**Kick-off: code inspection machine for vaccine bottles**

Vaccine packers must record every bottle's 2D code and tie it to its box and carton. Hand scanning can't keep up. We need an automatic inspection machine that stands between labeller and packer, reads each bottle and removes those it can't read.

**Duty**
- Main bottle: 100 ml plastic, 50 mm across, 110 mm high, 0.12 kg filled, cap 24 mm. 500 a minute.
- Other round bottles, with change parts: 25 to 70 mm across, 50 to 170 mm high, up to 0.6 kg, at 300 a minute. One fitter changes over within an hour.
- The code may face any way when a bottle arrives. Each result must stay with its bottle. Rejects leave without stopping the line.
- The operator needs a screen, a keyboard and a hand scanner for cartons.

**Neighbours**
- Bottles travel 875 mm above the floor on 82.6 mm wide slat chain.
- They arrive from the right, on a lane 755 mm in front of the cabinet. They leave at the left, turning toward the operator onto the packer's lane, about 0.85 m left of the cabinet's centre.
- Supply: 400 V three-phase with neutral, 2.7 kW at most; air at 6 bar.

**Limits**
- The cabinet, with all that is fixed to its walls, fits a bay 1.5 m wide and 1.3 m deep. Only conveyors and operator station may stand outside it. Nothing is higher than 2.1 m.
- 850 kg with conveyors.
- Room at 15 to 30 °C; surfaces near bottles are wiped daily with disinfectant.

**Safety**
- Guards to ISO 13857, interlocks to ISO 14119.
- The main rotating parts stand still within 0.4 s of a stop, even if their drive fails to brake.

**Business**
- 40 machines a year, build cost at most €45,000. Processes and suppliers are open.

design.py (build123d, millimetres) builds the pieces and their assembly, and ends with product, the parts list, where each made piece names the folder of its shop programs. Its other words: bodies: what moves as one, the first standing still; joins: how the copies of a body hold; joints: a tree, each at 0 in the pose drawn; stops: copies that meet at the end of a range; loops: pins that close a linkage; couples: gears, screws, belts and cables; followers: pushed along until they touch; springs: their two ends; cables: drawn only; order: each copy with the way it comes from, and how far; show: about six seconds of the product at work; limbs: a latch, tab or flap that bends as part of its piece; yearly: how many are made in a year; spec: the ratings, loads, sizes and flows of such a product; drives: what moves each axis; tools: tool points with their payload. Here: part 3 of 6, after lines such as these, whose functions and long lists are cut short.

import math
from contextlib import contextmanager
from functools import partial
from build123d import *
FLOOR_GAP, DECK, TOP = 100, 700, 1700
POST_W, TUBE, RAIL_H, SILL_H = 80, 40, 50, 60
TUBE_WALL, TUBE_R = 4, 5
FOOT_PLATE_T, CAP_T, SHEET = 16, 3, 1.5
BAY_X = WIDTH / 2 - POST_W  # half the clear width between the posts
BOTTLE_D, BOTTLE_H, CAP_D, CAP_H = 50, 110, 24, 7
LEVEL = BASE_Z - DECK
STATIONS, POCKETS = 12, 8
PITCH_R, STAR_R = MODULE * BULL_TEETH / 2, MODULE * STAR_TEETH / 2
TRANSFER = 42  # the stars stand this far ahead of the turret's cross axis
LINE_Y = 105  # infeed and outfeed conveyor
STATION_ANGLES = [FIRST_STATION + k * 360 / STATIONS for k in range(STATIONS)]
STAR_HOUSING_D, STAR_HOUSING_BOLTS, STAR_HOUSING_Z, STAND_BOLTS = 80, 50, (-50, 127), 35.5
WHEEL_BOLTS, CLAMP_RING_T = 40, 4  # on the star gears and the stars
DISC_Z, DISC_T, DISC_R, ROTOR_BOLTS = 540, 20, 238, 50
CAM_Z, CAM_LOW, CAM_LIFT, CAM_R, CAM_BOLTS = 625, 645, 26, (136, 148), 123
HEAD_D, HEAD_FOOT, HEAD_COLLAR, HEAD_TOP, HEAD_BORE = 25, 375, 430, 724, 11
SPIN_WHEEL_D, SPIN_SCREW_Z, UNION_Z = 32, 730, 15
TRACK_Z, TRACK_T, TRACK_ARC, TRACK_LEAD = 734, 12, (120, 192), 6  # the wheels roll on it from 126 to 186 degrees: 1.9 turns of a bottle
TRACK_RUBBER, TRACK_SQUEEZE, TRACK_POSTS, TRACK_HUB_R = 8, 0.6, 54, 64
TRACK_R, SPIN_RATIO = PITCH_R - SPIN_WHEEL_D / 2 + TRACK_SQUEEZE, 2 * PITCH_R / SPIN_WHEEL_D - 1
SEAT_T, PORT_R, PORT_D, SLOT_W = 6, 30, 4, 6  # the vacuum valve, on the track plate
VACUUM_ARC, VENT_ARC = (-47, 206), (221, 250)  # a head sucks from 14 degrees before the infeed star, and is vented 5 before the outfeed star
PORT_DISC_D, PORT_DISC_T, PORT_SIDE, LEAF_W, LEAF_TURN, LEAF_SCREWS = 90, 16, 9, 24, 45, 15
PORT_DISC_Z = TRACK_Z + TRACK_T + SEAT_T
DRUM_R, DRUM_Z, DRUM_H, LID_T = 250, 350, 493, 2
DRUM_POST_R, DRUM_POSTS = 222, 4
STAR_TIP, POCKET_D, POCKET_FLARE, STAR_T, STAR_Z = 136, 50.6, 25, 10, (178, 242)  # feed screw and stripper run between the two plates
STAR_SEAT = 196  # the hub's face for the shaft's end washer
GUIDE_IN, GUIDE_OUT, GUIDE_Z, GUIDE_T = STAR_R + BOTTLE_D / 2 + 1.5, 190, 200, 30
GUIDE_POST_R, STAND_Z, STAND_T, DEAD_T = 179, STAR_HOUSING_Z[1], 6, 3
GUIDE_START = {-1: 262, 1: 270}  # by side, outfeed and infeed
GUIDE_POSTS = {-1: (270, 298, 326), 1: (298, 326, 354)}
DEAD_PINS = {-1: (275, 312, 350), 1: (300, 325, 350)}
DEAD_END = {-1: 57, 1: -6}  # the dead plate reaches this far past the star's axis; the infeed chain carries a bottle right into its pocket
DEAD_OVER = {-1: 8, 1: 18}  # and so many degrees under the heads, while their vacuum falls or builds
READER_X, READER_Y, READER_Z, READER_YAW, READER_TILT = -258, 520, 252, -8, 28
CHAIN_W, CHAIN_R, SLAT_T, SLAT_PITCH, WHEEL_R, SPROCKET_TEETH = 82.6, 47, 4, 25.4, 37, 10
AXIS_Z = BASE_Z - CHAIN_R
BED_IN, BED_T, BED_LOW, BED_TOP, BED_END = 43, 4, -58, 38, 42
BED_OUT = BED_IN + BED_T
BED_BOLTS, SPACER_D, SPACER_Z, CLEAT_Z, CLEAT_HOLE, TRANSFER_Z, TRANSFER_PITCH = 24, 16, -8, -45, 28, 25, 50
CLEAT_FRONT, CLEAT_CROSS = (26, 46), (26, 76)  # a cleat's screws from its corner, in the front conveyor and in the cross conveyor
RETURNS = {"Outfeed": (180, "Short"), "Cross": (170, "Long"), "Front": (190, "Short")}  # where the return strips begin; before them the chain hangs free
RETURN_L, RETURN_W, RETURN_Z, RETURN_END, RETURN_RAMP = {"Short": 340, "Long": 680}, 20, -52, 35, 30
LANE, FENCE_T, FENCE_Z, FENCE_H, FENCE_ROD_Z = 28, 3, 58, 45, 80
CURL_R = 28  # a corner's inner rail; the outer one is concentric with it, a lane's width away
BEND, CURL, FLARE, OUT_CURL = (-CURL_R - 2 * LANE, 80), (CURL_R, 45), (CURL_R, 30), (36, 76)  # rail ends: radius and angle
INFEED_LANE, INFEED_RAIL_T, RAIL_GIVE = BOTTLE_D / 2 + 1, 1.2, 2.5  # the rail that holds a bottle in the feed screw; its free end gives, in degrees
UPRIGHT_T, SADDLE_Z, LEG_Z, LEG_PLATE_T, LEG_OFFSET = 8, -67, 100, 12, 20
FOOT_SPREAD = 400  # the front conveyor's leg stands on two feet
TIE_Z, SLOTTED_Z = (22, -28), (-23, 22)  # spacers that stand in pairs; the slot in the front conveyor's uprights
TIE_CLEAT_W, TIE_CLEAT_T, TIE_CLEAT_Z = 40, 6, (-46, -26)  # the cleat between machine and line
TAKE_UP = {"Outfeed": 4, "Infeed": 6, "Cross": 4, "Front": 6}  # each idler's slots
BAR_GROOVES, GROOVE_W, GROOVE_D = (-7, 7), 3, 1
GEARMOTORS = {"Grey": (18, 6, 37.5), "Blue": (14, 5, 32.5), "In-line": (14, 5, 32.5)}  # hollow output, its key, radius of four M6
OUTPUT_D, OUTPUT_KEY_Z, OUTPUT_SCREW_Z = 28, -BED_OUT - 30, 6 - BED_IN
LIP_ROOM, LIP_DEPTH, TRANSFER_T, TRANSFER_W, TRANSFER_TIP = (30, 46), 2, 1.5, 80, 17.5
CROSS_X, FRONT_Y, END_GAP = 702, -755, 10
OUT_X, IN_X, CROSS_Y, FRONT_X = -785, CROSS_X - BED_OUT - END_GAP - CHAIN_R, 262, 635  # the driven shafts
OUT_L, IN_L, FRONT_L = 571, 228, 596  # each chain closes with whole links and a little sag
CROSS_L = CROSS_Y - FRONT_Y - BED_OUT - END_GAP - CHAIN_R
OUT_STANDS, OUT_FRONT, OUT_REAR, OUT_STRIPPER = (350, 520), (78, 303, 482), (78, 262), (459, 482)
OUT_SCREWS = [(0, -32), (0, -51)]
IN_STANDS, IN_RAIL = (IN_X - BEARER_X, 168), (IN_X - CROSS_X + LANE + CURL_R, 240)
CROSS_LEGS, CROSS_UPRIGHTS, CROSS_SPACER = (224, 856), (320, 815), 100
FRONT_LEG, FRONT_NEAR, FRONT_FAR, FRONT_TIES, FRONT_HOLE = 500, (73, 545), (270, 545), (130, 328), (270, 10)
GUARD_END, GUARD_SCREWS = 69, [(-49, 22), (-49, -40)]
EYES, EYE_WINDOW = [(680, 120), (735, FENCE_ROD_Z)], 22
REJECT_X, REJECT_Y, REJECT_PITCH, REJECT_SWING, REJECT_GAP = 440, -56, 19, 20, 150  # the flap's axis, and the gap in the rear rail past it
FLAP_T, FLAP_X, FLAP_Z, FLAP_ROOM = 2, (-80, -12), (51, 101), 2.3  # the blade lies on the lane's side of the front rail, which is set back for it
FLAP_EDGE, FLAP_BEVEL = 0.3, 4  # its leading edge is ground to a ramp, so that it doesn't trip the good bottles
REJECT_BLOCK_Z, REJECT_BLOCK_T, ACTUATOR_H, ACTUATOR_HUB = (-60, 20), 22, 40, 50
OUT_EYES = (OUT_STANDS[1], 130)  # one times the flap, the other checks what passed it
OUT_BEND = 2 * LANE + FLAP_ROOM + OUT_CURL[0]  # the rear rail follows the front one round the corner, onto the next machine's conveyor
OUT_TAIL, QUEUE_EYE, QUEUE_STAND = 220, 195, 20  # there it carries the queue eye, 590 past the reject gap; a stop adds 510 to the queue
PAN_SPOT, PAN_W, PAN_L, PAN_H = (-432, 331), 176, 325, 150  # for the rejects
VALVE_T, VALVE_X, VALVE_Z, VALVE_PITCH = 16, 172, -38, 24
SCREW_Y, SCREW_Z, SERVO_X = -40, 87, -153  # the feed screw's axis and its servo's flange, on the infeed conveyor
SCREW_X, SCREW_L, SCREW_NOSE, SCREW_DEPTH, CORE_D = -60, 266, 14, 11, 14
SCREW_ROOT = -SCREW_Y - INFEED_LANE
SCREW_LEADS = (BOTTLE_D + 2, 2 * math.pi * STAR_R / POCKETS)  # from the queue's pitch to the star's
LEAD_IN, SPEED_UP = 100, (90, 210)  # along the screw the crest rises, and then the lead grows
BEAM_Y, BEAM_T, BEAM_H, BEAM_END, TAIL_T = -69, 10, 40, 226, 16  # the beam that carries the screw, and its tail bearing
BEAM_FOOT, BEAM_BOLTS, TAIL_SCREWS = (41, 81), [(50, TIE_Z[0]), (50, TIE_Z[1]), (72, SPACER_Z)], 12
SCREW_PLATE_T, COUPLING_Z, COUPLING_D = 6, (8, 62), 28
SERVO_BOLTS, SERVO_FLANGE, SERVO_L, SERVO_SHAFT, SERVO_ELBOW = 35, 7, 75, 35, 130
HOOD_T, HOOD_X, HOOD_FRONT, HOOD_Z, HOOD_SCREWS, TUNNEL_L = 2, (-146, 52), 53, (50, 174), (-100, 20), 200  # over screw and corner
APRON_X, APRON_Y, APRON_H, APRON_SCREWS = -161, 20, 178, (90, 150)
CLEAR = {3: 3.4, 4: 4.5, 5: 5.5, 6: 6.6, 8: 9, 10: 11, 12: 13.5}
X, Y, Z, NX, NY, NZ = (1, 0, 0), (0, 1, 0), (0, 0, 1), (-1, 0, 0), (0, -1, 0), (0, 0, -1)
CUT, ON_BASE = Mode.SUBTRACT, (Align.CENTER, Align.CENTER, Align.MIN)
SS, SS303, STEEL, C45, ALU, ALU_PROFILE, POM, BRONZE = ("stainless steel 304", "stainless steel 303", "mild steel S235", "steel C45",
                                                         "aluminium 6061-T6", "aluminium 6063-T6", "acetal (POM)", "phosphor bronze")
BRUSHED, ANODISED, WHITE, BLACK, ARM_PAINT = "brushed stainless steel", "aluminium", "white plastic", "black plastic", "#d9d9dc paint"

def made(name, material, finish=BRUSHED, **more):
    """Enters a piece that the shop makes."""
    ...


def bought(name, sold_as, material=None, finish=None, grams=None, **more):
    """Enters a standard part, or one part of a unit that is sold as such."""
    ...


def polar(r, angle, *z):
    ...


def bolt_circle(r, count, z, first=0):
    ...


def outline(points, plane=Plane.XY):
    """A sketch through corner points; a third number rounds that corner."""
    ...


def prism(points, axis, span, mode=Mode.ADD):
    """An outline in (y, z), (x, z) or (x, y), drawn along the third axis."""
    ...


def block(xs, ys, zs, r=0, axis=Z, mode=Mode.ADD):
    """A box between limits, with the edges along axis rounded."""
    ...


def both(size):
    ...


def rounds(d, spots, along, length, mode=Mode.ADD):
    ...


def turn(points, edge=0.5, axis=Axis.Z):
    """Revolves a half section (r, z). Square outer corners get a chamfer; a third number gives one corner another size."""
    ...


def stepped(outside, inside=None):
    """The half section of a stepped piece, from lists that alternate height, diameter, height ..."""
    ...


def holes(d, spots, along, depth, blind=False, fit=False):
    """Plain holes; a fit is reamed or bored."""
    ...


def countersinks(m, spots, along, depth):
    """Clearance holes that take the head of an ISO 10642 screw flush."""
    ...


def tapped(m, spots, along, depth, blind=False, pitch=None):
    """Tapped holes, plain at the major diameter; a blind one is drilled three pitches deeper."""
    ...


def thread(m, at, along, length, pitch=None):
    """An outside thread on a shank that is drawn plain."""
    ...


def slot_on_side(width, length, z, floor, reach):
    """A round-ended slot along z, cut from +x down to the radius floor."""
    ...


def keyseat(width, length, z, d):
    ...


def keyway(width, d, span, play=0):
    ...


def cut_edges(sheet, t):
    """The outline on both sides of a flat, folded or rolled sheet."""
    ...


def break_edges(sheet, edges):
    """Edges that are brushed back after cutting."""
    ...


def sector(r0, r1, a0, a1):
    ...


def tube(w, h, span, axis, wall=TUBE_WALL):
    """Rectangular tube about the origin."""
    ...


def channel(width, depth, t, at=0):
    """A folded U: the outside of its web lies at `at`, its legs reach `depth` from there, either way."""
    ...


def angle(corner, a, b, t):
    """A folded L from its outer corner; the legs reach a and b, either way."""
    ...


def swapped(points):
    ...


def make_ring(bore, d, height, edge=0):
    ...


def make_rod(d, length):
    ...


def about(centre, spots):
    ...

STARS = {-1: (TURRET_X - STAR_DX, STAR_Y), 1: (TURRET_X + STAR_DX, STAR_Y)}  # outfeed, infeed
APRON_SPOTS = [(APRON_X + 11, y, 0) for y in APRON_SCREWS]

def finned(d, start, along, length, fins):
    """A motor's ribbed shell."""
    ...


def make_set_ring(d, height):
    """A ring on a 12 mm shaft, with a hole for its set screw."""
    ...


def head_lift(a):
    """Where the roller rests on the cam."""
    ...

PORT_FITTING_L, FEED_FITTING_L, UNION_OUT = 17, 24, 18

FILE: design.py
UNION = "rotary push-in elbow M5, 4 mm tube, on ball bearings, for vacuum, 1500 rpm"


@bought("Union stem", UNION, "brass", "nickel", 6)
def make_union_stem():
    with BuildPart() as stem:
        with BuildSketch():
            RegularPolygon(5, 6, major_radius=False)
        extrude(amount=4)
        turn(stepped([-4, 5, 1, 6, 8, 8, 11, 6, UNION_Z - 2]), 0)
        rounds(2.5, [(0, 0, -4)], Z, UNION_Z + 2, CUT)
        thread(5, (0, 0, 0), NZ, 4)
    return stem.part


@bought("Union elbow", UNION, "PBT-GF30", BLACK, 4)
def make_union_elbow():  # its hose keeps it from turning
    with BuildPart() as elbow:
        turn(stepped([4.5, 12, UNION_Z + 6], [4.5, 6.04, 7.96, 8.04, 11.04, 6.04, UNION_Z + 2, 0, UNION_Z + 6]), 0)
        rounds(9, [(4.5, 0, UNION_Z)], X, UNION_OUT - 4.5)
        rounds(4, [(0, 0, UNION_Z)], X, UNION_OUT, CUT)
    return elbow.part


HEAD_SPRING = {"wire": 2.5, "outer": 32, "active_coils": 13, "free_length": 150}  # 46 N on the low track
HEAD_SPRING_L = DISC_Z - HEAD_COLLAR
LIFTS = [round(head_lift(a), 2) for a in STATION_ANGLES]
ROLLING = [k for k, a in enumerate(STATION_ANGLES) if TRACK_ARC[0] < a < TRACK_ARC[1]]  # the heads whose wheels are on the track


def make_spring(spring, length):
    return make_ring(spring["outer"] - 2 * spring["wire"], spring["outer"], length)


def spring_name(squeezed):  # one spring is wound; one that stands squeezed further has its own name
    return "Head spring" + (f" {round(squeezed)} in" if round(squeezed) else "")


for lift in LIFTS:
    made(spring_name(lift), "spring steel", "steel")(partial(make_spring, HEAD_SPRING, HEAD_SPRING_L - lift))


# Spin track and vacuum valve, which stand still on the cam carrier; angles as in plan
TRACK_BOLTS = bolt_circle(TRACK_POSTS, 3, 0, 30)


def tapped_post(length):
    with BuildPart() as part:
        turn(stepped([0, 16, length]))
        tapped(6, [(0, 0, 0)], Z, 14, blind=True)
        tapped(6, [(0, 0, length)], NZ, 14, blind=True)
    return part.part


@made("Track post", ALU, ANODISED)
def make_track_post():
    return tapped_post(TRACK_Z - CAM_Z)


@made("Track plate", ALU, ANODISED)
def make_track_plate():  # it also closes the valve seat's slot from below
    with BuildPart() as plate:
        with BuildSketch() as plan:
            add(sector(TRACK_HUB_R / 2, TRACK_R - TRACK_RUBBER, *TRACK_ARC))
            Circle(TRACK_HUB_R)
            fillet([v for v in plan.vertices() if abs(v.Y) > 0.5], 3)
        extrude(amount=TRACK_T)
        holes(CLEAR[6], TRACK_BOLTS, Z, TRACK_T)
        tapped(12, [(0, 0, 0)], Z, TRACK_T, pitch=1.5)
    return plate.part

@made("Spin track", "rubber NBR", "black rubber")
def make_spin_track():  # each end falls away, to lead the wheels on and off
    (first, last), back = TRACK_ARC, TRACK_R - TRACK_RUBBER
    ends, middle = (first + 1, last - 1), (first + last) / 2
    with BuildPart() as strip:
        with BuildSketch():
            with BuildLine():
                ThreePointArc(*(polar(back, a) for a in (ends[0], middle, ends[1])))
                ThreePointArc(*(polar(TRACK_R, a) for a in (first + TRACK_LEAD, middle, last - TRACK_LEAD)))
                for end, full in zip(ends, (first + TRACK_LEAD, last - TRACK_LEAD)):
                    Polyline(polar(back, end), polar(TRACK_R - 3, end), polar(TRACK_R, full))
            make_face()
        extrude(amount=TRACK_T, dir=Z)
    return strip.part


@made("Valve seat", POM, WHITE)
def make_valve_seat():  # the slot is fed from the middle; the notch lets air in
    with BuildPart() as seat:
        with BuildSketch():
            Circle(TRACK_HUB_R)
            SlotArc(Edge.make_circle(PORT_R, start_angle=VACUUM_ARC[0], end_angle=VACUUM_ARC[1]), SLOT_W, mode=CUT)
            with Locations(polar(PORT_R / 2 - 1, sum(VACUUM_ARC) / 2)):
                SlotCenterToCenter(PORT_R - 2, SLOT_W + 2, rotation=sum(VACUUM_ARC) / 2, mode=CUT)
            add(sector(PORT_R - SLOT_W / 2, TRACK_HUB_R + 5, *VENT_ARC), mode=CUT)
        extrude(amount=SEAT_T)
        countersinks(6, [(x, y, SEAT_T) for x, y, _ in TRACK_BOLTS], NZ, SEAT_T)
    return seat.part


@made("Port disc", SS303)
def make_port_disc():  # one port for each head; its weight and the vacuum keep it on the seat
    with BuildPart() as disc:
        turn(stepped([0, PORT_DISC_D, PORT_DISC_T]))
        holes(PORT_D, bolt_circle(PORT_R, STATIONS, 0), Z, PORT_SIDE + 2.5, blind=True)
        for a in (k * 360 / STATIONS for k in range(STATIONS)):
            tapped(5, [polar(PORT_DISC_D / 2, a, PORT_SIDE)], polar(-1, a, 0), 11.5, blind=True)
        tapped(4, bolt_circle(LEAF_SCREWS, 2, PORT_DISC_T, LEAF_TURN), NZ, 8, blind=True)
    return disc.part


@made("Valve leaf", SS)
def make_valve_leaf():  # it turns the port disc with the rotor, and lets it settle on its seat
    with BuildPart() as leaf:
        block(both(2 * DRUM_POST_R + 20), both(LEAF_W), (0, SHEET), 6)
        holes(CLEAR[6], bolt_circle(DRUM_POST_R, 2, 0), Z, SHEET)
        holes(CLEAR[4], bolt_circle(LEAF_SCREWS, 2, 0), Z, SHEET)
    return leaf.part


@made("Leaf post", ALU, ANODISED)
def make_leaf_post():
    return tapped_post(PORT_DISC_Z + PORT_DISC_T - DISC_Z - DISC_T)


@made("Drum post", ALU, ANODISED)
def make_drum_post():
    return tapped_post(DRUM_Z + DRUM_H - DISC_Z - DISC_T)


@made("Drum", SS)
def make_drum():
    with BuildPart() as drum:
        Cylinder(DRUM_R, DRUM_H, align=ON_BASE)
        Cylinder(DRUM_R - SHEET, DRUM_H, align=ON_BASE, mode=CUT)
    return drum.part


@made("Drum lid", SS)
def make_drum_lid():
    with BuildPart() as lid:
        Cylinder(DRUM_R, LID_T, align=ON_BASE)
        holes(CLEAR[6], bolt_circle(DRUM_POST_R, DRUM_POSTS, 0, 15), Z, LID_T)
        break_edges(lid.part, lid.faces().sort_by(Axis.Z)[-1].outer_wire().edges())
    return lid.part


# ======== Stars and guides, drawn for the outfeed side; the infeed side's flat pieces are turned over
@made("Star hub", SS303)
def make_star_hub():  # its spigot centres both plates
    top = STAR_Z[1] + STAR_T
    with BuildPart() as hub:
        turn(stepped([150, 48, STAR_Z[0] - 12, 108, STAR_Z[0], 49.9, top], [150, 25, STAR_SEAT, 40, top]), 1)
        keyway(8, 25, (150, STAR_SEAT))
        tapped(6, bolt_circle(WHEEL_BOLTS, 4, STAR_Z[0], 45), NZ, 12)
    return hub.part


@made("Star plate", POM, WHITE)
def make_star_plate():
    touch = Vector(STAR_R, 0) + Vector(polar(POCKET_D / 2, 90 + POCKET_FLARE))
    mouth = touch + Vector(polar(30, POCKET_FLARE))
    with BuildPart() as star:
        with BuildSketch() as plan:
            Circle(STAR_TIP)
            with PolarLocations(0, POCKETS):
                add(outline([(touch.X, touch.Y), (touch.X, -touch.Y), (mouth.X, -mouth.Y), (mouth.X, mouth.Y)]), mode=CUT)
            with PolarLocations(STAR_R, POCKETS):
                Circle(POCKET_D / 2, mode=CUT)
            fillet([v for v in plan.vertices() if Vector(v).length > STAR_TIP - 0.1], 3)
            with PolarLocations(0, 4, 45):  # arc slots for timing
                SlotArc(Edge.make_circle(WHEEL_BOLTS, start_angle=-5, end_angle=5), CLEAR[6], mode=CUT)
        extrude(amount=STAR_T)
        holes(50, [(0, 0, STAR_T)], NZ, STAR_T, fit=True)
    return star.part


@made("Star spacer", SS303)
def make_star_spacer():
    length = STAR_Z[1] - STAR_Z[0] - STAR_T - 2 * CLAMP_RING_T
    with BuildPart() as spacer:
        turn(stepped([0, 16, length], [0, CLEAR[6], length]))
    return spacer.part


def star_guide(side):
    with BuildPart() as guide:
        with BuildSketch() as plan:
            add(sector(GUIDE_IN, GUIDE_OUT, GUIDE_START[side], 360 + TRANSFER + 2))
            with Locations(polar(GUIDE_OUT + 30, TRANSFER + 2)):  # the tip, which reaches in past the heads' path
                Circle(50, mode=CUT)
            if GUIDE_START[side] < 270:  # past the star's axis its face runs straight, along the lane
                Rectangle(GUIDE_IN, GUIDE_IN, align=(Align.MAX, Align.MAX), mode=CUT)
            fillet([v for v in plan.vertices() if abs(v.X) > 1 or GUIDE_START[side] == 270], 3)
        extrude(amount=GUIDE_T / 2, both=True)
        holes(8.2, [polar(GUIDE_POST_R, a, GUIDE_T / 2) for a in GUIDE_POSTS[side]], NZ, GUIDE_T)
    return guide.part


@made("Outfeed guide", POM, WHITE)
def make_outfeed_guide():
    return star_guide(-1)


@made("Infeed guide", POM, WHITE)
def make_infeed_guide():
    return star_guide(1)


@made("Guide post", SS)
def make_guide_post():
    top = GUIDE_Z + GUIDE_T + 8
    with BuildPart() as part:
        turn(stepped([STAND_Z, 12, GUIDE_Z, 8, top]))
        thread(8, (0, 0, top), NZ, 14)
    return part.part


def stand_plate(side):
    first, last = GUIDE_POSTS[side][0] - 5, max(GUIDE_POSTS[side] + DEAD_PINS[side]) + 5
    with BuildPart() as plate:
        with BuildSketch() as plan:
            add(sector(30, GUIDE_OUT, first, last))
            Circle(STAR_HOUSING_D / 2 + 4)
            add(sector(58, STAR_R - 16, first + 18, last - 18), mode=CUT)
            fillet([v for v in plan.vertices() if abs(v.Y) > 0.5], 6)
        extrude(amount=STAND_T / 2, both=True)
        holes(50, [(0, 0, STAND_T / 2)], NZ, STAND_T)
        holes(CLEAR[4], bolt_circle(STAND_BOLTS, 4, STAND_T / 2, 45), NZ, STAND_T)
        holes(12.2, [polar(GUIDE_POST_R, a, STAND_T / 2) for a in GUIDE_POSTS[side]], NZ, STAND_T)
    return plate.part


@made("Outfeed stand plate", SS)
def make_outfeed_stand_plate():
    return stand_plate(-1)


@made("Infeed stand plate", SS)
def make_infeed_stand_plate():
    return stand_plate(1)


@made("Dead plate pin", SS)
def make_dead_plate_pin():
    with BuildPart() as pin:
        Cylinder(5, LEVEL - DEAD_T - STAND_Z - STAND_T, align=ON_BASE)
    return pin.part


def dead_plate(side):
    with BuildPart() as plate:
        with BuildSketch() as plan:
            add(sector(STAR_R - 22, STAR_R + 22, 225, 360 + TRANSFER + DEAD_OVER[side]))
            with Locations((-DEAD_END[side] - 100, -100)):
                Rectangle(200, 200, mode=CUT)
            fillet(plan.vertices(), 2)
        extrude(amount=DEAD_T / 2, both=True)
    return plate.part


@made("Outfeed dead plate", SS)
def make_outfeed_dead_plate():
    return dead_plate(-1)


@made("Infeed dead plate", SS)
def make_infeed_dead_plate():
    return dead_plate(1)


@made("Apron", SS)
def make_apron():
    t, side = SHEET, APRON_SCREWS[1] + 20
    with BuildPart() as apron:
        prism(angle((APRON_X, APRON_Y), 2 - BAY_X - APRON_X, side - APRON_Y, t), Z, (2 * t + 1, APRON_H))
        block((APRON_X - 5, APRON_X + 5), (APRON_Y + 2 * t + 1, side), (APRON_H - 14, APRON_H), mode=CUT)
        block((2 - BAY_X, APRON_X - 2 * t - 1), (APRON_Y, APRON_Y + t), (0, 2 * t + 2))
        prism(angle((APRON_X - t, 0), 21, 10, t), Y, (APRON_SCREWS[0] - 14, side))
        holes(CLEAR[6], APRON_SPOTS, Z, t)
    return apron.part


# Code reader on its stand: x along the cross rod
READER_ROD, READER_SIDE, READER_SCREWS = (-70, 48), 16, both(36)


@made("Reader post", SS303)
def make_reader_post():
    with BuildPart() as part:
        turn(stepped([0, 14, READER_Z + 32]))
        tapped(8, [(0, 0, 0)], Z, 16, blind=True)
    return part.part


@made("Cross clamp", ALU, ANODISED)
def make_cross_clamp():
    with BuildPart() as clamp:
        block(both(24), (-14, READER_SIDE + 12), both(20))
        holes(14.05, [(0, 0, 10)], NZ, 20, fit=True)
        holes(10.1, [(12, READER_SIDE, 0)], NX, 24)
        tapped(5, [(0, -14, 0)], Y, 8)
        tapped(5, [(0, READER_SIDE + 12, 0)], NY, 8)
    return clamp.part


@made("Reader rod", SS)
def make_reader_rod():
    with BuildPart() as rod:
        rounds(10, [(READER_ROD[0], 0, 0)], X, READER_ROD[1] - READER_ROD[0] + 10)
        split(bisect_by=Plane(origin=(READER_ROD[1], 0, 0), z_dir=Vector(X).rotate(Axis.Y, READER_TILT)), keep=Keep.BOTTOM)
    return rod.part


@made("Reader plate", SS)
def make_reader_plate():
    with BuildPart() as plate:
        block((0, 3), both(30), both(52), 4, X)
        holes(CLEAR[4], [(0, 0, z) for z in READER_SCREWS], X, 3)
    return plate.part


READER = "fixed 2D code reader with wide-angle lens and ring light, 120 frames a second, 24 V 6 W, Ethernet"


@bought("Code reader", READER, "aluminium", "#1b2140 paint", 270)
def make_code_reader():
    with BuildPart() as body:
        block((3, 29), both(44), (-32, 40), 6, X)
        rounds(17, [(15, 0, -32)], NZ, 26)
        rounds(11, [(15, 0, -58)], NZ, 16)
        block((29, 52), both(44), (-14, 40), 8, X)  # lens hood
        rounds(30, [(52, 0, 13)], NX, 6, CUT)
        tapped(4, [(3, 0, z) for z in READER_SCREWS], X, 8)
    return body.part


# ======== Conveyors: x from the driven shaft to the idler, y across, z from the shafts
def on_bed(xs, *zs):
    return [(x, z) for x in sorted(set(xs)) for z in zs or [SPACER_Z]]


REJECT_TIES = (REJECT_X - REJECT_PITCH, REJECT_X + REJECT_PITCH)
VALVE_SCREWS = on_bed((VALVE_X + d for d in both(VALVE_PITCH)), VALVE_Z)
CORNER = BED_OUT + CLEAT_HOLE  # from the infeed's centre line to the tie cleat's screws in the cross conveyor
END_CLEAT = END_GAP + CHAIN_R - CLEAT_HOLE  # from the infeed's shaft to the tie cleat's screws in it
CROSS_END, INFEED_JOIN, CROSS_JOIN = CROSS_L + CHAIN_R + END_GAP, CROSS_Y - LINE_Y, CROSS_X - FRONT_X
FAR_CLEAT = on_bed((CROSS_END - d for d in CLEAT_CROSS), CLEAT_Z)
RUNS = {  # length, gearmotor, its side, spacers
    "Outfeed": (OUT_L, "Grey", 1, on_bed(OUT_STANDS + OUT_FRONT + OUT_REAR + OUT_STRIPPER + OUT_EYES + REJECT_TIES)),
    "Infeed": (IN_L, "In-line", 1, on_bed(IN_STANDS) + BEAM_BOLTS),
    "Cross": (CROSS_L, "Grey", 1, on_bed((CROSS_SPACER, *CROSS_UPRIGHTS, *(x for x, _ in EYES))) + on_bed(CROSS_LEGS, *TIE_Z)),
    "Front": (FRONT_L, "Blue", -1, on_bed(FRONT_NEAR + FRONT_FAR, SLOTTED_Z[0]) + on_bed((FRONT_LEG, *FRONT_TIES), *TIE_Z))}
BED_THREADS = {  # by run, side and size
    ("Outfeed", -1, 4): OUT_SCREWS,
    ("Outfeed", 1, 4): VALVE_SCREWS,
    ("Infeed", -1, 6): on_bed([-END_CLEAT], *TIE_CLEAT_Z),
    ("Cross", -1, 6): on_bed([INFEED_JOIN - CORNER], *TIE_CLEAT_Z) + FAR_CLEAT,
    ("Cross", -1, 4): on_bed((INFEED_JOIN + d for d in both(TRANSFER_PITCH)), TRANSFER_Z),
    ("Cross", 1, 6): FAR_CLEAT,
    ("Front", -1, 4): GUARD_SCREWS,
    ("Front", 1, 6): on_bed((CROSS_JOIN + s * (BED_OUT + d) for s in (-1, 1) for d in CLEAT_FRONT), CLEAT_Z),
    ("Front", 1, 4): GUARD_SCREWS + on_bed((CROSS_JOIN + d for d in both(TRANSFER_PITCH)), TRANSFER_Z)}
FLANGE_TURN = {"Front": 90}  # this bearing flange stands upright, clear of the cross chain


def gearmotor_spots(drive):
    return [p[:2] for p in bolt_circle(GEARMOTORS[drive][2], 4, 0, 45)]


def return_screws(kind, start=0):
    span, gaps = RETURN_L[kind] - 2 * RETURN_END, round(RETURN_L[kind] / RETURN_L["Short"])
    return [start + RETURN_END + span * k / gaps for k in range(gaps + 1)]


def side_plate(run, driven):
    length, drive, side, spacers = RUNS[run]
    start, out = -BED_END if run != "Front" else 7 - GUARD_END, side if driven else -side
    bolts = [] if driven else [polar(r, FLANGE_TURN.get(run, 0)) for r in (-BED_BOLTS, BED_BOLTS)]
    with BuildPart() as plate:
        block((start, length + BED_END), both(BED_T), (BED_LOW, BED_TOP), 5, Y)
        holes(OUTPUT_D + 2 if driven else 20, [(0, -BED_T / 2, 0)], Y, BED_T)
        holes(CLEAR[6], [(x, -BED_T / 2, z) for x, z in spacers + bolts], Y, BED_T)
        with BuildSketch(Plane.XZ):  # the idler is drawn out as the chain wears
            with Locations((length + TAKE_UP[run] / 2, 0)):
                SlotCenterToCenter(TAKE_UP[run], CLEAR[6])
        extrude(amount=BED_T, both=True, mode=CUT)
        if driven:  # the slats pass these heads
            countersinks(6, [(x, -out * BED_T / 2, z) for x, z in gearmotor_spots(drive)], (0, out, 0), BED_T)
        if run in RETURNS:
            countersinks(4, [(x, out * BED_T / 2, RETURN_Z) for x in return_screws(*RETURNS[run][::-1])], (0, -out, 0), BED_T)
        if run == "Front" and driven:
            holes(5, [(FRONT_HOLE[0], -BED_T / 2, FRONT_HOLE[1])], Y, BED_T)
        for (name, face, m), threads in BED_THREADS.items():
            if (name, face) == (run, out):
                tapped(m, [(x, -BED_T / 2, z) for x, z in threads], Y, BED_T)
        break_edges(plate.part, cut_edges(plate.part, BED_T))
    return plate.part


@made("Outfeed motor plate", SS)
def make_outfeed_motor_plate():
    return side_plate("Outfeed", True)


@made("Outfeed bearing plate", SS)
def make_outfeed_bearing_plate():
    return side_plate("Outfeed", False)


@made("Infeed motor plate", SS)
def make_infeed_motor_plate():
    return side_plate("Infeed", True)


@made("Infeed bearing plate", SS)
def make_infeed_bearing_plate():
    return side_plate("Infeed", False)


@made("Cross motor plate", SS)
def make_cross_motor_plate():
    return side_plate("Cross", True)


@made("Cross bearing plate", SS)
def make_cross_bearing_plate():
    return side_plate("Cross", False)


@made("Front motor plate", SS)
def make_front_motor_plate():
    return side_plate("Front", True)


@made("Front bearing plate", SS)
def make_front_bearing_plate():
    return side_plate("Front", False)


STRIP_TOP = CHAIN_R - SLAT_T
STRIP_SECTION = [(20.3, STRIP_TOP), (20.3, BED_TOP), (BED_IN - 2.5, BED_TOP), (BED_IN - 2.5, 32), (BED_IN + 0.02, 32), (BED_IN + 0.02, BED_TOP), (BED_OUT - 0.02, BED_TOP),
                 (BED_OUT - 0.02, 32), (BED_OUT + 1.5, 32), (BED_OUT + 1.5, STRIP_TOP)]
STRIPS = {"Outfeed strip": (OUT_L,), "Infeed strip": (IN_L,), "Cross strip": (CROSS_L,), "Front strip": (FRONT_L,),  # length, and a notch from the middle
          "Notched cross strip": (CROSS_L, CROSS_L / 2 - INFEED_JOIN), "Notched front strip": (FRONT_L, CROSS_JOIN - FRONT_L / 2)}


def make_wear_strip(length, notch=None):
    """Where bottles cross the chain's edge the strip runs on, and a transfer plate takes the place of its outer lip."""
    with BuildPart() as strip:
        prism(STRIP_SECTION, X, both(length))
        if notch:
            block([notch + d for d in both(TRANSFER_W + 2)], (BED_OUT - 0.02, BED_OUT + 5), (0, CHAIN_R), mode=CUT)
    return strip.part


for name, sizes in STRIPS.items():
    bought(name, f"wear strip of UHMW-PE with a clip for {BED_T} mm plate, cut to {sizes[0]:.0f}" + ", its lip notched" * (len(sizes) > 1), "HDPE", "#159a5a plastic")(partial(make_wear_strip, *sizes))


def return_strip(kind):
    """It carries the slats' edges on their way back, and has a ramp at each end."""
    length, run_up = RETURN_L[kind], (-CHAIN_R - BED_LOW) / math.tan(math.radians(RETURN_RAMP))
    with BuildPart() as strip:
        prism([(0, BED_LOW), (length, BED_LOW), (length - run_up, -CHAIN_R), (run_up, -CHAIN_R)], Y, both(RETURN_W))
        tapped(4, [(x, -RETURN_W / 2, RETURN_Z) for x in return_screws(kind)], Y, RETURN_W)
    return strip.part


@made("Short return strip", "HDPE", "#159a5a plastic")
def make_short_return_strip():
    return return_strip("Short")


@made("Long return strip", "HDPE", "#159a5a plastic")
def make_long_return_strip():
    return return_strip("Long")


def make_chain(length):
    with BuildPart() as chain:
        for width, outer, inner in ((CHAIN_W, CHAIN_R, CHAIN_R - SLAT_T), (40, CHAIN_R - SLAT_T + 1, WHEEL_R)):
            with BuildSketch(Plane.XZ):
                with Locations((length / 2, 0)):
                    SlotCenterToCenter(length, 2 * outer)
                    SlotCenterToCenter(length, 2 * inner, mode=CUT)
            extrude(amount=width / 2, both=True)
        with Locations(*[(SLAT_PITCH * (k + 0.5), 0, CHAIN_R) for k in range(int(length / SLAT_PITCH))]):
            Box(1.2, CHAIN_W, 3, mode=CUT)
    return chain.part


for run, (length, *_) in RUNS.items():
    links = math.ceil(2 * length / SLAT_PITCH) + SPROCKET_TEETH
    bought(f"{run} chain", f"slat chain, acetal, 82.6 wide, pitch 25.4, {links} links", POM, "#b99a80 plastic", links * 24)(partial(make_chain, length))


@bought("Sprocket", "slat chain sprocket, 10 teeth, pitch 25.4, bore 14 with keyway", "PA6-GF30", BLACK, 150)
def make_sprocket():
    with BuildPart() as wheel:
        turn(stepped([-19, 2 * WHEEL_R, 19, 32, 33], [-19, 14, 33]))
        rounds(11, bolt_circle(WHEEL_R, SPROCKET_TEETH, -19), Z, 38, CUT)
        keyway(5, 14, (-19, 33))
        tapped(5, [(-16, 0, 26)], X, 10)
    return wheel.part


@made("Chain idler", POM, WHITE)
def make_chain_idler():
    end = BED_IN - 0.5
    with BuildPart() as wheel:
        turn(stepped([-end, 30, -19, 2 * WHEEL_R, 19, 30, end], [-end, SPACER_D + 0.15, end]), 1)
    return wheel.part


@made("Bed spacer", SS303)
def make_bed_spacer():  # also the idler's axle
    with BuildPart() as spacer:
        turn(stepped([-BED_IN, SPACER_D, BED_IN]))
        tapped(6, [(0, 0, -BED_IN)], Z, 15, blind=True)
        tapped(6, [(0, 0, BED_IN)], NZ, 15, blind=True)
    return spacer.part


FLANGE_UNIT = "oval flanged bearing unit KFL001, shaft 12, two M6 48 apart"


@bought("Bearing flange", FLANGE_UNIT, "zinc", "stainless steel", 55)
def make_bearing_flange():
    with BuildPart() as flange:
        prism([(-38, 0, 7), (0, -22, 19), (38, 0, 7), (0, 22, 19)], Z, (0, 6))
        rounds(34, [(0, 0, 0)], Z, 12)
        rounds(18.05, [(0, 0, 0)], Z, 12, CUT)
        holes(7, bolt_circle(BED_BOLTS, 2, 0), Z, 6)
    return flange.part


bought("Bearing insert", FLANGE_UNIT, "bearing steel 100Cr6", "steel", 21)(partial(make_set_ring, 18, 20))


# Conveyor gearmotors: the mounting face is y = 0, the case stands toward y = side
def mounting_boss(drive, side):
    r, out = GEARMOTORS[drive][2], (0, side, 0)
    block(both(2 * r + 5), (0, side * 6), both(63), 4, Y)
    rounds(2 * r + 10, [(0, side * 2, 0)], out, 12)
    tapped(6, [(x, 0, z) for x, z in gearmotor_spots(drive)], out, 11)
    rounds(OUTPUT_D + 0.04, [(0, 0, 0)], out, 60, CUT)
    rounds(OUTPUT_D + 11, [(0, side * 25, 0)], out, 20, CUT)


def make_worm_case(drive, side, centres, width, d, length):
    """A worm reducer of that centre distance, and its motor, which hangs `length` below the shaft."""
    half, face, out = centres + 10, 11 + width, (0, side, 0)
    middle = (centres, side * (11 + width / 2))
    with BuildPart() as case:
        block((-half, centres + 27), (side * 11, side * face), both(2 * half), 6, Y)
        for y in (11, face - 6):  # the cast box is pocketed round its hub
            block((7 - half, centres + 20), (side * y, side * (y + 6)), both(2 * half - 14), 5, Y, CUT)
        for y in (17, face - 17):  # and ribbed along its sides
            block((-half, 4 - half), (side * y - 3, side * y + 3), both(2 * half - 20), mode=CUT)
        rounds(2 * half - 8, [(0, side * 11, 0)], out, width)
        rounds(centres + 2, [(*middle, half)], NZ, 2, CUT)
        rounds(centres + 16, [(*middle, -half)], NZ, 12)
        rounds(d - 16, [(*middle, -half - 12)], NZ, 22)
        finned(d, (*middle, -half - 34), NZ, length - half - 84, 20)
        rounds(d + 6, [(*middle, 50 - length)], NZ, 28)
        with Locations((*middle, -length)):
            Cone(d / 2 - 12, d / 2 - 6, 22, align=ON_BASE)
        box = abs(middle[1]) + d / 2
        block((centres - 30, centres + 30), (side * (box - 14), side * (box + 22)), (-half - 98, -half - 34), 7, Y)
        rounds(18, [(centres + 30, side * (box + 8), -half - 56)], X, 16)
        rounds(centres - 14, [(*middle, half - 2)], Z, 1.5)  # the worm's end cover, in its seal
        block((-10, 10), [middle[1] + s for s in both(38)], (half, half + 0.6), 2)  # rating plates on gearbox, motor and terminal box
        block((centres - d / 2 - 1, centres - d / 2 + 10), [middle[1] + s for s in both(36)], (-half - 100, -half - 40), 2, X)
        block((centres - 18, centres + 18), (side * (box + 22), side * (box + 22.6)), (-half - 74, -half - 62), 1, Y)
        rounds(7, [(centres + s * 23, side * (box + 22), -half - 66 + s * 25) for s in (-1, 1)], out, 2.5)  # the lid's screws, and its seam
        with BuildSketch(Plane.XZ.offset(-side * (box + 12))):
            with Locations((centres, -half - 66)):
                RectangleRounded(60, 64, 7)
                RectangleRounded(58.4, 62.4, 6.2, mode=CUT)
                with Locations((30, 10)):
                    Rectangle(4, 20, mode=CUT)
        extrude(amount=0.4, both=True, mode=CUT)
        rounds(8, about(middle, bolt_circle(d / 2 - 13, 4, -half - 12, 45)), Z, 4)  # the motor flange's screws
        mounting_boss(drive, side)
    return case.part


def make_inline_case():
    with BuildPart() as case:
        block(both(80), (10, 58), both(80), 8, Y)
        finned(80, (0, 58, 0), Y, 50, 16)
        rounds(80, [(0, 108, 0)], Y, 22)
        for d in (62, 44, 26):  # fan grille
            with BuildSketch(Plane.XZ.offset(-130)):
                Circle(d / 2)
                Circle(d / 2 - 5, mode=CUT)
                Rectangle(d, 4, mode=CUT)
                Rectangle(4, d, mode=CUT)
            extrude(amount=3, mode=CUT)
        mounting_boss("In-line", 1)
    return case.part


def make_hollow_output(bore, key_width):
    """z = 0 on the conveyor's centre line; the gearmotor lies toward -z."""
    span = (-BED_OUT - 58, OUTPUT_SCREW_Z + 6)
    with BuildPart() as sleeve:
        turn(stepped([span[0], OUTPUT_D, -BED_OUT - 44.9, OUTPUT_D + 10, -BED_OUT - 25.1, OUTPUT_D, span[1]], [span[0], bore, span[1]]))
        keyway(key_width, bore, span)
        tapped(5, [(-OUTPUT_D / 2, 0, OUTPUT_SCREW_Z)], X, (OUTPUT_D - bore) / 2 + 1)
    return sleeve.part


def conveyor_shaft(bore, key_width):
    seat = [bore - 0.02, -19] if bore > 14 else []
    with BuildPart() as shaft:
        turn(stepped([-BED_OUT - 56, *seat, 13.98, 36, 11.98, BED_OUT + 20]))
        keyseat(key_width, 28, OUTPUT_KEY_Z, bore)
        keyseat(5, 28, 0, 14)
    return shaft.part


@made("Conveyor shaft", SS303)
def make_conveyor_shaft():
    return conveyor_shaft(*GEARMOTORS["Blue"][:2])


@made("Stepped conveyor shaft", SS303)
def make_stepped_conveyor_shaft():
    return conveyor_shaft(*GEARMOTORS["Grey"][:2])


GREY_DRIVE = "worm gear motor size 40, 5:1, 0.18 kW, 400 V 0.6 A, 270 rpm, hollow output 18 with a set screw"
BLUE_DRIVE = "worm gear motor size 30, 10:1, 0.12 kW, 400 V 0.45 A, 135 rpm, hollow output 14 with a set screw, encoder on a bell"
INLINE_DRIVE = "in-line gear motor 80 frame, 5:1, 90 W, 400 V 0.35 A, 270 rpm, hollow output 14 with a set screw"
bought("Grey gearmotor", GREY_DRIVE, "aluminium", "#3a3c3e paint", 6000)(partial(make_worm_case, "Grey", 1, 40, 78, 116, 220))
bought("Blue gearmotor", BLUE_DRIVE, "aluminium", "#123c9c paint", 4400)(partial(make_worm_case, "Blue", -1, 30, 63, 100, 240))
bought("In-line gearmotor", INLINE_DRIVE, "aluminium", "#6f7270 paint", 3000)(make_inline_case)
for name, sold_as in (("Grey", GREY_DRIVE), ("Blue", BLUE_DRIVE), ("In-line", INLINE_DRIVE)):
    bought(f"{name} gearmotor output", sold_as, C45, "steel", 300)(partial(make_hollow_output, *GEARMOTORS[name][:2]))


@bought("Encoder bell", BLUE_DRIVE, "aluminium", "aluminium", 140)
def make_encoder_bell():
    with BuildPart() as bell:
        turn([(0, 0), (36, 0), (36, 6), (21, 6), (19, 30), (15, 30), (15, 42), (0, 42)], 1)
        rounds(8, bolt_circle(30, 4, 6, 45), Z, 4)
        block((-22, -12), (-2, 10), (12, 24), mode=CUT)
    return bell.part


@bought("Bell encoder", BLUE_DRIVE, "ABS", BLACK, 30)
def make_bell_encoder():
    with BuildPart() as encoder:
        turn(stepped([0, 32, 15]), 1)
    return encoder.part


def saddle(heights):
    with BuildPart() as part:
        prism(channel(2 * (BED_OUT + BED_T), max(heights) + 9 - SADDLE_Z, BED_T, SADDLE_Z), X, both(50))
        for side in (-1, 1):
            holes(CLEAR[6], [(0, side * BED_OUT, z) for z in heights], (0, side, 0), BED_T)
    return part.part


@made("Saddle", SS)
def make_saddle():
    return saddle([SPACER_Z])


@made("Leg saddle", SS)
def make_leg_saddle():  # two screws a side, so that the leg can't swing
    return saddle(TIE_Z)


@made("Conveyor stand", SS)
def make_conveyor_stand():
    with BuildPart() as stand:
        turn(stepped([0, 36, AXIS_Z + SADDLE_Z - DECK]))
        tapped(10, [(0, 0, 0)], Z, 22, blind=True)
    return stand.part


@made("Leg", SS)
def make_leg():
    with BuildPart() as leg:
        tube(TUBE, TUBE, (0, AXIS_Z + SADDLE_Z - LEG_Z), Z)
    return leg.part


@made("Leg plate", SS)
def make_leg_plate():
    with BuildPart() as plate:
        block(both(TUBE), both(TUBE), (-LEG_PLATE_T, 0), TUBE_R)
        tapped(12, [(0, 0, 0)], NZ, LEG_PLATE_T)
    return plate.part


@made("Foot bar", SS)
def make_foot_bar():
    with BuildPart() as bar:
        block(both(TUBE + 10), both(FOOT_SPREAD + TUBE), (-LEG_PLATE_T, 0), 10)
        tapped(12, [(0, y, 0) for y in both(FOOT_SPREAD)], NZ, LEG_PLATE_T)
        break_edges(bar.part, cut_edges(bar.part, LEG_PLATE_T))
    return bar.part


@made("Cleat", SS)
def make_cleat():  # two screws in each leg; the other side's is turned over
    with BuildPart() as cleat:
        prism(angle((0, 0), CLEAT_FRONT[1] + 9, CLEAT_CROSS[1] + 9, BED_T), Z, both(20))
        holes(CLEAR[6], [(x, 0, 0) for x in CLEAT_FRONT], Y, BED_T)
        holes(CLEAR[6], [(0, y, 0) for y in CLEAT_CROSS], X, BED_T)
    return cleat.part


@made("Tie cleat", SS)
def make_tie_cleat():  # holds the line to the machine
    t = TIE_CLEAT_T
    with BuildPart() as cleat:
        prism([(0, 0), (TIE_CLEAT_W, 0), (TIE_CLEAT_W, t), (t, t), (t, TIE_CLEAT_W), (0, TIE_CLEAT_W)], Z, (TIE_CLEAT_Z[0] - 10, TIE_CLEAT_Z[1] + 10))
        holes(CLEAR[6], [(CLEAT_HOLE, 0, z) for z in TIE_CLEAT_Z], Y, t)
        holes(CLEAR[6], [(0, CLEAT_HOLE, z) for z in TIE_CLEAT_Z], X, t)
    return cleat.part


@made("Transfer plate", SS)
def make_transfer_plate():
    with BuildPart() as plate:
        prism(angle((0, CHAIN_R), END_GAP + CHAIN_R - TRANSFER_TIP, -32, TRANSFER_T), X, both(TRANSFER_W))
        holes(CLEAR[4], [(x, 0, TRANSFER_Z) for x in both(TRANSFER_PITCH)], Y, TRANSFER_T)
    return plate.part


@made("End guard", SS)
def make_end_guard():
    t, w = SHEET, 2 * (BED_OUT + SHEET)
    with BuildPart() as guard:
        prism(swapped(channel(w, 32, t, -GUARD_END)), Z, (BED_LOW, CHAIN_R))
        prism(angle((-GUARD_END, CHAIN_R + 2 * t + 1), 54, -20, t), Y, both(w - 4 * t - 1))
        for side in (-1, 1):
            holes(CLEAR[4], [(x, side * BED_OUT, z) for x, z in GUARD_SCREWS], (0, side, 0), t)
    return guard.part


def rail_upright(slotted):
    top = FENCE_ROD_Z + 14
    with BuildPart() as upright:
        block(both(20), (0, UPRIGHT_T), ((SLOTTED_Z[0] if slotted else SPACER_Z) - 16, top))
        block(both(20), (0, LIP_DEPTH), LIP_ROOM, mode=CUT)  # room for the wear strip's lip
        if slotted:
            with BuildSketch(Plane.XZ):
                with Locations((0, sum(SLOTTED_Z) / 2)):
                    SlotCenterToCenter(SLOTTED_Z[1] - SLOTTED_Z[0], CLEAR[6], rotation=90)
            extrude(amount=-UPRIGHT_T, mode=CUT)
        else:
            holes(CLEAR[6], [(0, 0, SPACER_Z)], Y, UPRIGHT_T)
        holes(8.1, [(0, 0, FENCE_ROD_Z)], Y, UPRIGHT_T)
        tapped(4, [(0, UPRIGHT_T / 2, top)], NZ, 11)
    return upright.part


@made("Rail upright", SS)
def make_rail_upright():
    return rail_upright(False)


@made("Slotted upright", SS)
def make_slotted_upright():
    return rail_upright(True)


@made("Short rail rod", SS)
def make_short_rail_rod():  # on the rails that pass the corner posts, which are changed with the bottle's format
    return make_rod(8, 30)


@made("Long rail rod", SS)
def make_long_rail_rod():
    return make_rod(8, 70)


FENCE_MIDDLE = FENCE_Z + FENCE_H / 2


def fence(length, start=None, end=None, window=None, t=FENCE_T, low=FENCE_Z):
    """A guide rail from x = 0 to length, its face on y = 0 toward -y. Each end may curve, toward +y if its radius is positive. An eye looks through the window."""
    section = [(0, low - FENCE_MIDDLE), (t, low - FENCE_MIDDLE), (t, FENCE_H / 2), (0, FENCE_H / 2)]
    with BuildPart() as part:
        prism(section, X, (0, length))
        for x, way, curve in ((0, -1, start), (length, 1, end)):
            if curve:
                revolve(outline(section, Plane.YZ.offset(x)), Axis((x, curve[0], 0), (0, 0, way * curve[0])), curve[1])
        if window:
            holes(EYE_WINDOW, [(window, 0, FENCE_ROD_Z - FENCE_MIDDLE)], Y, t)
    return part.part

FLARE_L = FLARE[0] * math.sin(math.radians(FLARE[1]))
OUT_RAIL_END = 535  # of the front rail
CROSS_RAIL = (CROSS_Y - LINE_Y + INFEED_LANE + CURL_R, CROSS_Y - FRONT_Y - LANE - CURL_R + 1)  # the straight part, between the two corners' centres


@made("Outfeed rear rail", SS)
def make_outfeed_rear_rail():
    with BuildPart() as part:
        add(fence(REJECT_X - REJECT_GAP - FLARE_L, (-OUT_BEND, 90), FLARE, OUT_EYES[1]))
        block((-OUT_BEND - FENCE_T, -OUT_BEND), (-OUT_BEND - OUT_TAIL, -OUT_BEND), both(FENCE_H))
        holes(EYE_WINDOW, [(-OUT_BEND, -OUT_BEND - QUEUE_EYE, FENCE_ROD_Z - FENCE_MIDDLE)], NX, FENCE_T)
        break_edges(part.part, cut_edges(part.part, FENCE_T))
    return part.part


@made("Queue eye bracket", SS)
def make_queue_eye_bracket():
    with BuildPart() as bracket:
        prism(channel(40, -QUEUE_STAND, HOOD_T, QUEUE_STAND), Z, both(32))
        holes(18.4, [(0, QUEUE_STAND, 0)], NY, HOOD_T)
    return bracket.part


@made("Stripper rail", SS)
def make_stripper_rail():  # it reaches between the star's plates to its axis, and takes each bottle out of its pocket
    return fence(STARS[-1][0] - OUT_X - REJECT_X, window=OUT_EYES[0] - REJECT_X, low=STAR_Z[0] + STAR_T + 3 + DECK - AXIS_Z)


@made("Outfeed front rail", SS)
def make_outfeed_front_rail():
    with BuildPart() as part:
        add(fence(OUT_RAIL_END - FLARE_L, OUT_CURL, FLARE))
        break_edges(part.part, cut_edges(part.part, FENCE_T))
    return part.part


@made("Infeed rail", "stainless spring steel 301")
def make_infeed_rail():  # free along the screw's lead-in, where it gives way to a bottle that meets the crest
    return fence(IN_RAIL[1] - IN_RAIL[0], FLARE, t=INFEED_RAIL_T)


@made("Cross rail", SS)
def make_cross_rail():  # the outer rail of one corner, and the inner one of the other
    with BuildPart() as part:
        add(fence(CROSS_RAIL[1] - CROSS_RAIL[0], BEND, CURL, CROSS_RAIL[1] - EYES[1][0]))
        break_edges(part.part, cut_edges(part.part, FENCE_T))
    return part.part


BLUE_RAILS, BLUE_FACE, BAR_Y = {"Near": (-10, FRONT_L), "Far": (110, FRONT_L)}, LANE + 3, 8
BLUE_SECTION = [(0, -25), (14, -25), (14, -14.98), (BAR_Y, -14.98), (BAR_Y, 14.98), (14, 14.98), (14, 25), (0, 25)]


def rail_bar(name, grooves=()):
    with BuildPart() as bar:
        span = (0, BLUE_RAILS[name][1] - BLUE_RAILS[name][0])
        block(span, (BAR_Y, BAR_Y + 6), both(30))
        for z in grooves:
            block(span, (BAR_Y + 6 - GROOVE_D, BAR_Y + 6), (z - GROOVE_W / 2, z + GROOVE_W / 2), mode=CUT)
    return bar.part


@made("Near rail bar", SS)
def make_near_rail_bar():
    return rail_bar("Near", BAR_GROOVES)


@made("Far rail bar", SS)
def make_far_rail_bar():
    return rail_bar("Far")


def make_rail_facing(length):
    with BuildPart() as facing:
        prism(BLUE_SECTION, X, (0, length))
    return facing.part


for name, (start, end) in BLUE_RAILS.items():
    bought(f"{name} rail facing", f"guide rail cover of UHMW-PE with a clip for 30 x 6 bar, cut to {end - start}", "HDPE", "#16258f plastic")(partial(make_rail_facing, end - start))


def eye_bracket(height):
    with BuildPart() as bracket:
        block(both(30), (0, BED_T), (SPACER_Z - 14, height + 16), 6, Y)
        holes(CLEAR[6], [(0, 0, SPACER_Z)], Y, BED_T)
        holes(18.4, [(0, 0, height)], Y, BED_T)
    return bracket.part


@made("Tall eye bracket", SS)
def make_tall_eye_bracket():
    return eye_bracket(EYES[0][1])


@made("Low eye bracket", SS)
def make_low_eye_bracket():
    return eye_bracket(EYES[1][1])


@bought("Photo eye", "photo sensor M18 x 1 with background suppression, 5 to 100 mm, 0.5 ms, 24 V PNP", "PBT-GF30", "#1e5bc8 plastic", 45)
def make_photo_eye():  # set to cut off at the lane's middle, 28 short of the far rail
    with BuildPart() as eye:
        turn(stepped([-14, 18, 34, 11, 46]), 1)
        thread(18, (0, 0, -14), Z, 48, 1)
    return eye.part


# Rejector, behind the apron: from the flap's axis. It knocks a bottle through the gap in the rear rail, into a pan inside the guard
FLAP_FACE, REJECT_SCREW_Z = -REJECT_Y - LANE, REJECT_BLOCK_Z[0] - ACTUATOR_HUB + 4
REJECT_BOLTS = both(2 * REJECT_PITCH)


@made("Reject bracket", POM, WHITE)
def make_reject_bracket():  # it is the shaft's bearing too
    (low, high), back = REJECT_BLOCK_Z, -REJECT_Y - BED_OUT
    with BuildPart() as bracket:
        block(both(60), (back - REJECT_BLOCK_T, back), REJECT_BLOCK_Z)
        holes(12.1, [(0, 0, high)], NZ, high - low, fit=True)
        holes(CLEAR[6], [(x, back, SPACER_Z) for x in REJECT_BOLTS], NY, REJECT_BLOCK_T)
        tapped(4, [(x, 0, low) for x in REJECT_BOLTS], Z, 18, blind=True)
    return bracket.part


def flap_blank():
    t, (low, high), (tip, root) = FLAP_T, FLAP_Z, FLAP_X
    with BuildPart() as flap:
        prism(angle((FLAP_FACE, low), root - FLAP_FACE, high - low, t), X, (tip, -root))
        block((root, -root), (FLAP_FACE - 2 * t - 6, FLAP_FACE), FLAP_Z, mode=CUT)
        prism([(tip, root), (root, root), (tip, FLAP_FACE - 12)], Z, FLAP_Z, CUT)
        holes(12.1, [(0, 0, low)], Z, t)
    return flap.part


@made("Reject flap", SS)
def make_reject_flap():  # its arm passes under the front rail
    root, ground = FLAP_X[1], FLAP_T - FLAP_EDGE
    with BuildPart() as flap:
        add(flap_blank())
        prism([(root, FLAP_FACE - ground), (root, FLAP_FACE), (root - ground / math.tan(math.radians(FLAP_BEVEL)), FLAP_FACE)], Z, FLAP_Z, CUT)
    return flap.part


@made("Reject shaft", SS)
def make_reject_shaft():
    with BuildPart() as shaft:
        turn(stepped([REJECT_SCREW_Z - 10, 12, FLAP_Z[0] + FLAP_T]), 0)
        slot_on_side(5, 10, REJECT_SCREW_Z, 5, 6)  # a flat for the set screw
    return shaft.part


ACTUATOR = f"vane air rotary actuator, 1.8 N m at 6 bar, {REJECT_SWING} degrees in 25 ms, cushioned, hollow output 12"


@bought("Reject actuator", ACTUATOR, "aluminium", ANODISED, 210)
def make_reject_actuator():
    with BuildPart() as body:
        turn(stepped([0, 50, ACTUATOR_H], [0, 20.05, ACTUATOR_H]), 1)
        holes(CLEAR[4], [(x, 0, 0) for x in REJECT_BOLTS], Z, ACTUATOR_H)
    return body.part


bought("Reject actuator output", ACTUATOR, SS, "steel", 70)(partial(make_set_ring, 20, ACTUATOR_HUB - 0.5))


@bought("Reject valve", "fast solenoid valve 5/2, G1/8, 24 V 3 W, with push-in fittings", "aluminium", "black paint", 130)
def make_reject_valve():
    with BuildPart() as valve:
        block((-30, 30), (0, VALVE_T), both(27), 2, Y)
        block((30, 62), (0, 22), both(27), 2, Y)
        holes(CLEAR[4], [(x, 0, 0) for x in both(VALVE_PITCH)], Y, VALVE_T)
    return valve.part


@bought("Reject pan", f"stainless container GN 1/3, {PAN_L} x {PAN_W}, {PAN_H} deep", SS, "stainless steel", 750)
def make_reject_pan():
    with BuildPart() as part:
        block(both(PAN_W), both(PAN_L), (PAN_H - 2, PAN_H), 14)
        for wall, mode in ((0, Mode.ADD), (0.8, CUT)):
            for z, inset in ((wall, 18), (PAN_H, 10)):
                with BuildSketch(Plane.XY.offset(z)):
                    RectangleRounded(PAN_W - 2 * (inset + wall), PAN_L - 2 * (inset + wall), 20 - wall)
            loft(mode=mode)
    return part.part


# Feed screw, on the infeed conveyor
SCREW_AT, CORE_Z = SCREW_X - SERVO_X, (SERVO_SHAFT + 1, BEAM_END - SERVO_X)  # from the servo's flange
COUPLING_SCREWS = (COUPLING_Z[0] + 13, COUPLING_Z[1] - 13)


SERVO = "AC servo gearmotor 200 W with right-angle gearbox 5:1, 3 N m, 600 rpm, 60 frame, with absolute multi-turn encoder"


@bought("Screw servo", SERVO, "aluminium", "black paint", 1900)
def make_screw_servo():
    """60 frame: spigot 50, four holes for M5 on a circle of 70; the shaft points to +z, and the motor to -x."""
    with BuildPart() as case:
        block(both(60), both(60), (-SERVO_L, 0), 6)
        with BuildSketch(Plane.XY.offset(-SERVO_FLANGE)):
            with GridLocations(60, 60, 2, 2):
                RectangleRounded(22, 22, 5)
        extrude(amount=-SERVO_L, mode=CUT)
        rounds(36, [(-28, 0, 30 - SERVO_L)], NX, 8)
        block((-SERVO_ELBOW, -34), both(60), (-SERVO_L, 60 - SERVO_L), 6, X)
        rounds(50, [(0, 0, 0)], Z, 3)
        rounds(14.04, [(0, 0, 3)], NZ, 43, CUT)
        rounds(30.4, [(0, 0, -12)], NZ, 20.2, CUT)
        holes(CLEAR[5], bolt_circle(SERVO_BOLTS, 4, 0, 45), NZ, SERVO_FLANGE)
    return case.part


@bought("Screw servo shaft", SERVO, C45, "steel", 190)
def make_screw_servo_shaft():
    with BuildPart() as shaft:
        turn(stepped([-39, 14, -32.1, 30, -12.1, 14, SERVO_SHAFT]))
        keyseat(5, 20, SERVO_SHAFT - 13, 14)
        tapped(5, [(0, 0, SERVO_SHAFT)], NZ, 14)
    return shaft.part


def ramp(z, start, end):
    return min(max((z - start) / (end - start), 0), 1)


def screw_phase(z):
    """How far the screw has turned when it has brought a bottle to z."""
    (first, last), (start, end) = SCREW_LEADS, SPEED_UP
    lead = first + (last - first) * ramp(z, start, end)
    return 360 * (min(z, start) / first + (end - start) / (last - first) * math.log(lead / first) + max(z - end, 0) / last)


def screw_flank(z):
    """The section's groove, from crest to crest: each point faces the bottle when its axis is u further on."""
    depth = SCREW_DEPTH * (0.03 + 0.97 * ramp(z, SCREW_NOSE, SCREW_NOSE + LEAD_IN))
    reach = BOTTLE_D / 2 + 2 * ramp(z, *SPEED_UP)
    return [polar(SCREW_ROOT + depth * abs(u) ** 2.4, screw_phase(z + u * reach)) for u in (k / 8 for k in range(-8, 9))]


@made("Feed screw", "PA12", WHITE)
def make_feed_screw():  # sintered in nylon, not milled on four axes
    steps = 72
    with BuildPart() as part:
        for z in (SCREW_NOSE + (SCREW_L - SCREW_NOSE) * k / steps for k in range(steps + 1)):
            flank = screw_flank(z)
            with BuildSketch(Plane.XY.offset(z)):
                with BuildLine():
                    Spline(*flank)
                    RadiusArc(flank[-1], flank[0], -Vector(flank[0]).length, short_sagitta=Vector(flank[-1]).cross(Vector(flank[0])).Z > 0)
                make_face()
        loft()
        Cone(CORE_D / 2 + 3, SCREW_ROOT - 0.2, SCREW_NOSE, align=ON_BASE)
        holes(CORE_D + 0.2, [(0, 0, 0)], Z, SCREW_L)
        holes(4.1, [(-SCREW_ROOT, 0, SCREW_NOSE / 2)], X, 2 * SCREW_ROOT)
    return part.part


@made("Screw core", SS303)
def make_screw_core():
    with BuildPart() as core:
        turn(stepped([CORE_Z[0], CORE_D, CORE_Z[1]]))
        keyseat(5, 20, COUPLING_SCREWS[1], CORE_D)
        holes(3.98, [(-CORE_D / 2, 0, SCREW_AT + SCREW_NOSE / 2)], X, CORE_D, fit=True)
    return core.part


bought("Screw pin", "ISO2338 4x20", finish="stainless steel")(partial(make_rod, 4, 20))


@bought("Screw coupling", "ball-detent safety coupling set to 1.5 N m, one place a turn, both bores 14 with keyway", SS, "stainless steel", 190)
def make_screw_coupling():
    low, high = COUPLING_Z
    with BuildPart() as sleeve:
        turn(stepped([low, COUPLING_D, low + 18, COUPLING_D + 7, high - 20, COUPLING_D, high], [low, CORE_D + 0.02, high]))
        keyway(5, CORE_D, COUPLING_Z)
        tapped(5, [(-COUPLING_D / 2, 0, z) for z in COUPLING_SCREWS], X, 8)
    return sleeve.part


@made("Screw bearing", POM, WHITE)
def make_screw_bearing():
    back = BEAM_Y - SCREW_Y
    with BuildPart() as bearing_block:
        block((back, SCREW_ROOT - 2), both(BEAM_H), (0, TAIL_T))
        holes(CORE_D + 0.1, [(0, 0, TAIL_T)], NZ, TAIL_T, fit=True)
        tapped(5, [(back, y, TAIL_T / 2) for y in both(2 * TAIL_SCREWS)], X, 17, blind=True)
    return bearing_block.part


BEAM_BACK, TAIL_SPOTS = BEAM_Y - BEAM_T, [(BEAM_END - TAIL_T / 2, SCREW_Z + d) for d in both(2 * TAIL_SCREWS)]
FOOT_Z = (TIE_Z[1] - 9, TIE_Z[0] + 9)


@made("Screw beam", SS)
def make_screw_beam():
    start, (a, b), low, high = SERVO_X + SCREW_PLATE_T, BEAM_FOOT, SCREW_Z - BEAM_H / 2, SCREW_Z + BEAM_H / 2
    with BuildPart() as beam:
        prism([(start, low), (a, low, 10), (a, FOOT_Z[0], 3), (b, FOOT_Z[0], 3), (b, low, 10), (BEAM_END, low), (BEAM_END, high), (start, high)], Y, (BEAM_BACK, BEAM_Y))
        holes(CLEAR[6], [(x, BEAM_BACK, z) for x, z in BEAM_BOLTS], Y, BEAM_T)
        holes(CLEAR[5], [(x, BEAM_BACK, z) for x, z in TAIL_SPOTS], Y, BEAM_T)
        tapped(4, [(x, BEAM_BACK, SCREW_Z) for x in HOOD_SCREWS], Y, BEAM_T)
    return beam.part


@made("Screw block", ALU, ANODISED)
def make_screw_block():  # a format part: its thickness sets the screw off the lane
    with BuildPart() as packing:
        block(BEAM_FOOT, (BEAM_Y, -BED_OUT), FOOT_Z)
        holes(CLEAR[6], [(x, BEAM_Y, z) for x, z in BEAM_BOLTS], Y, -BED_OUT - BEAM_Y)
    return packing.part
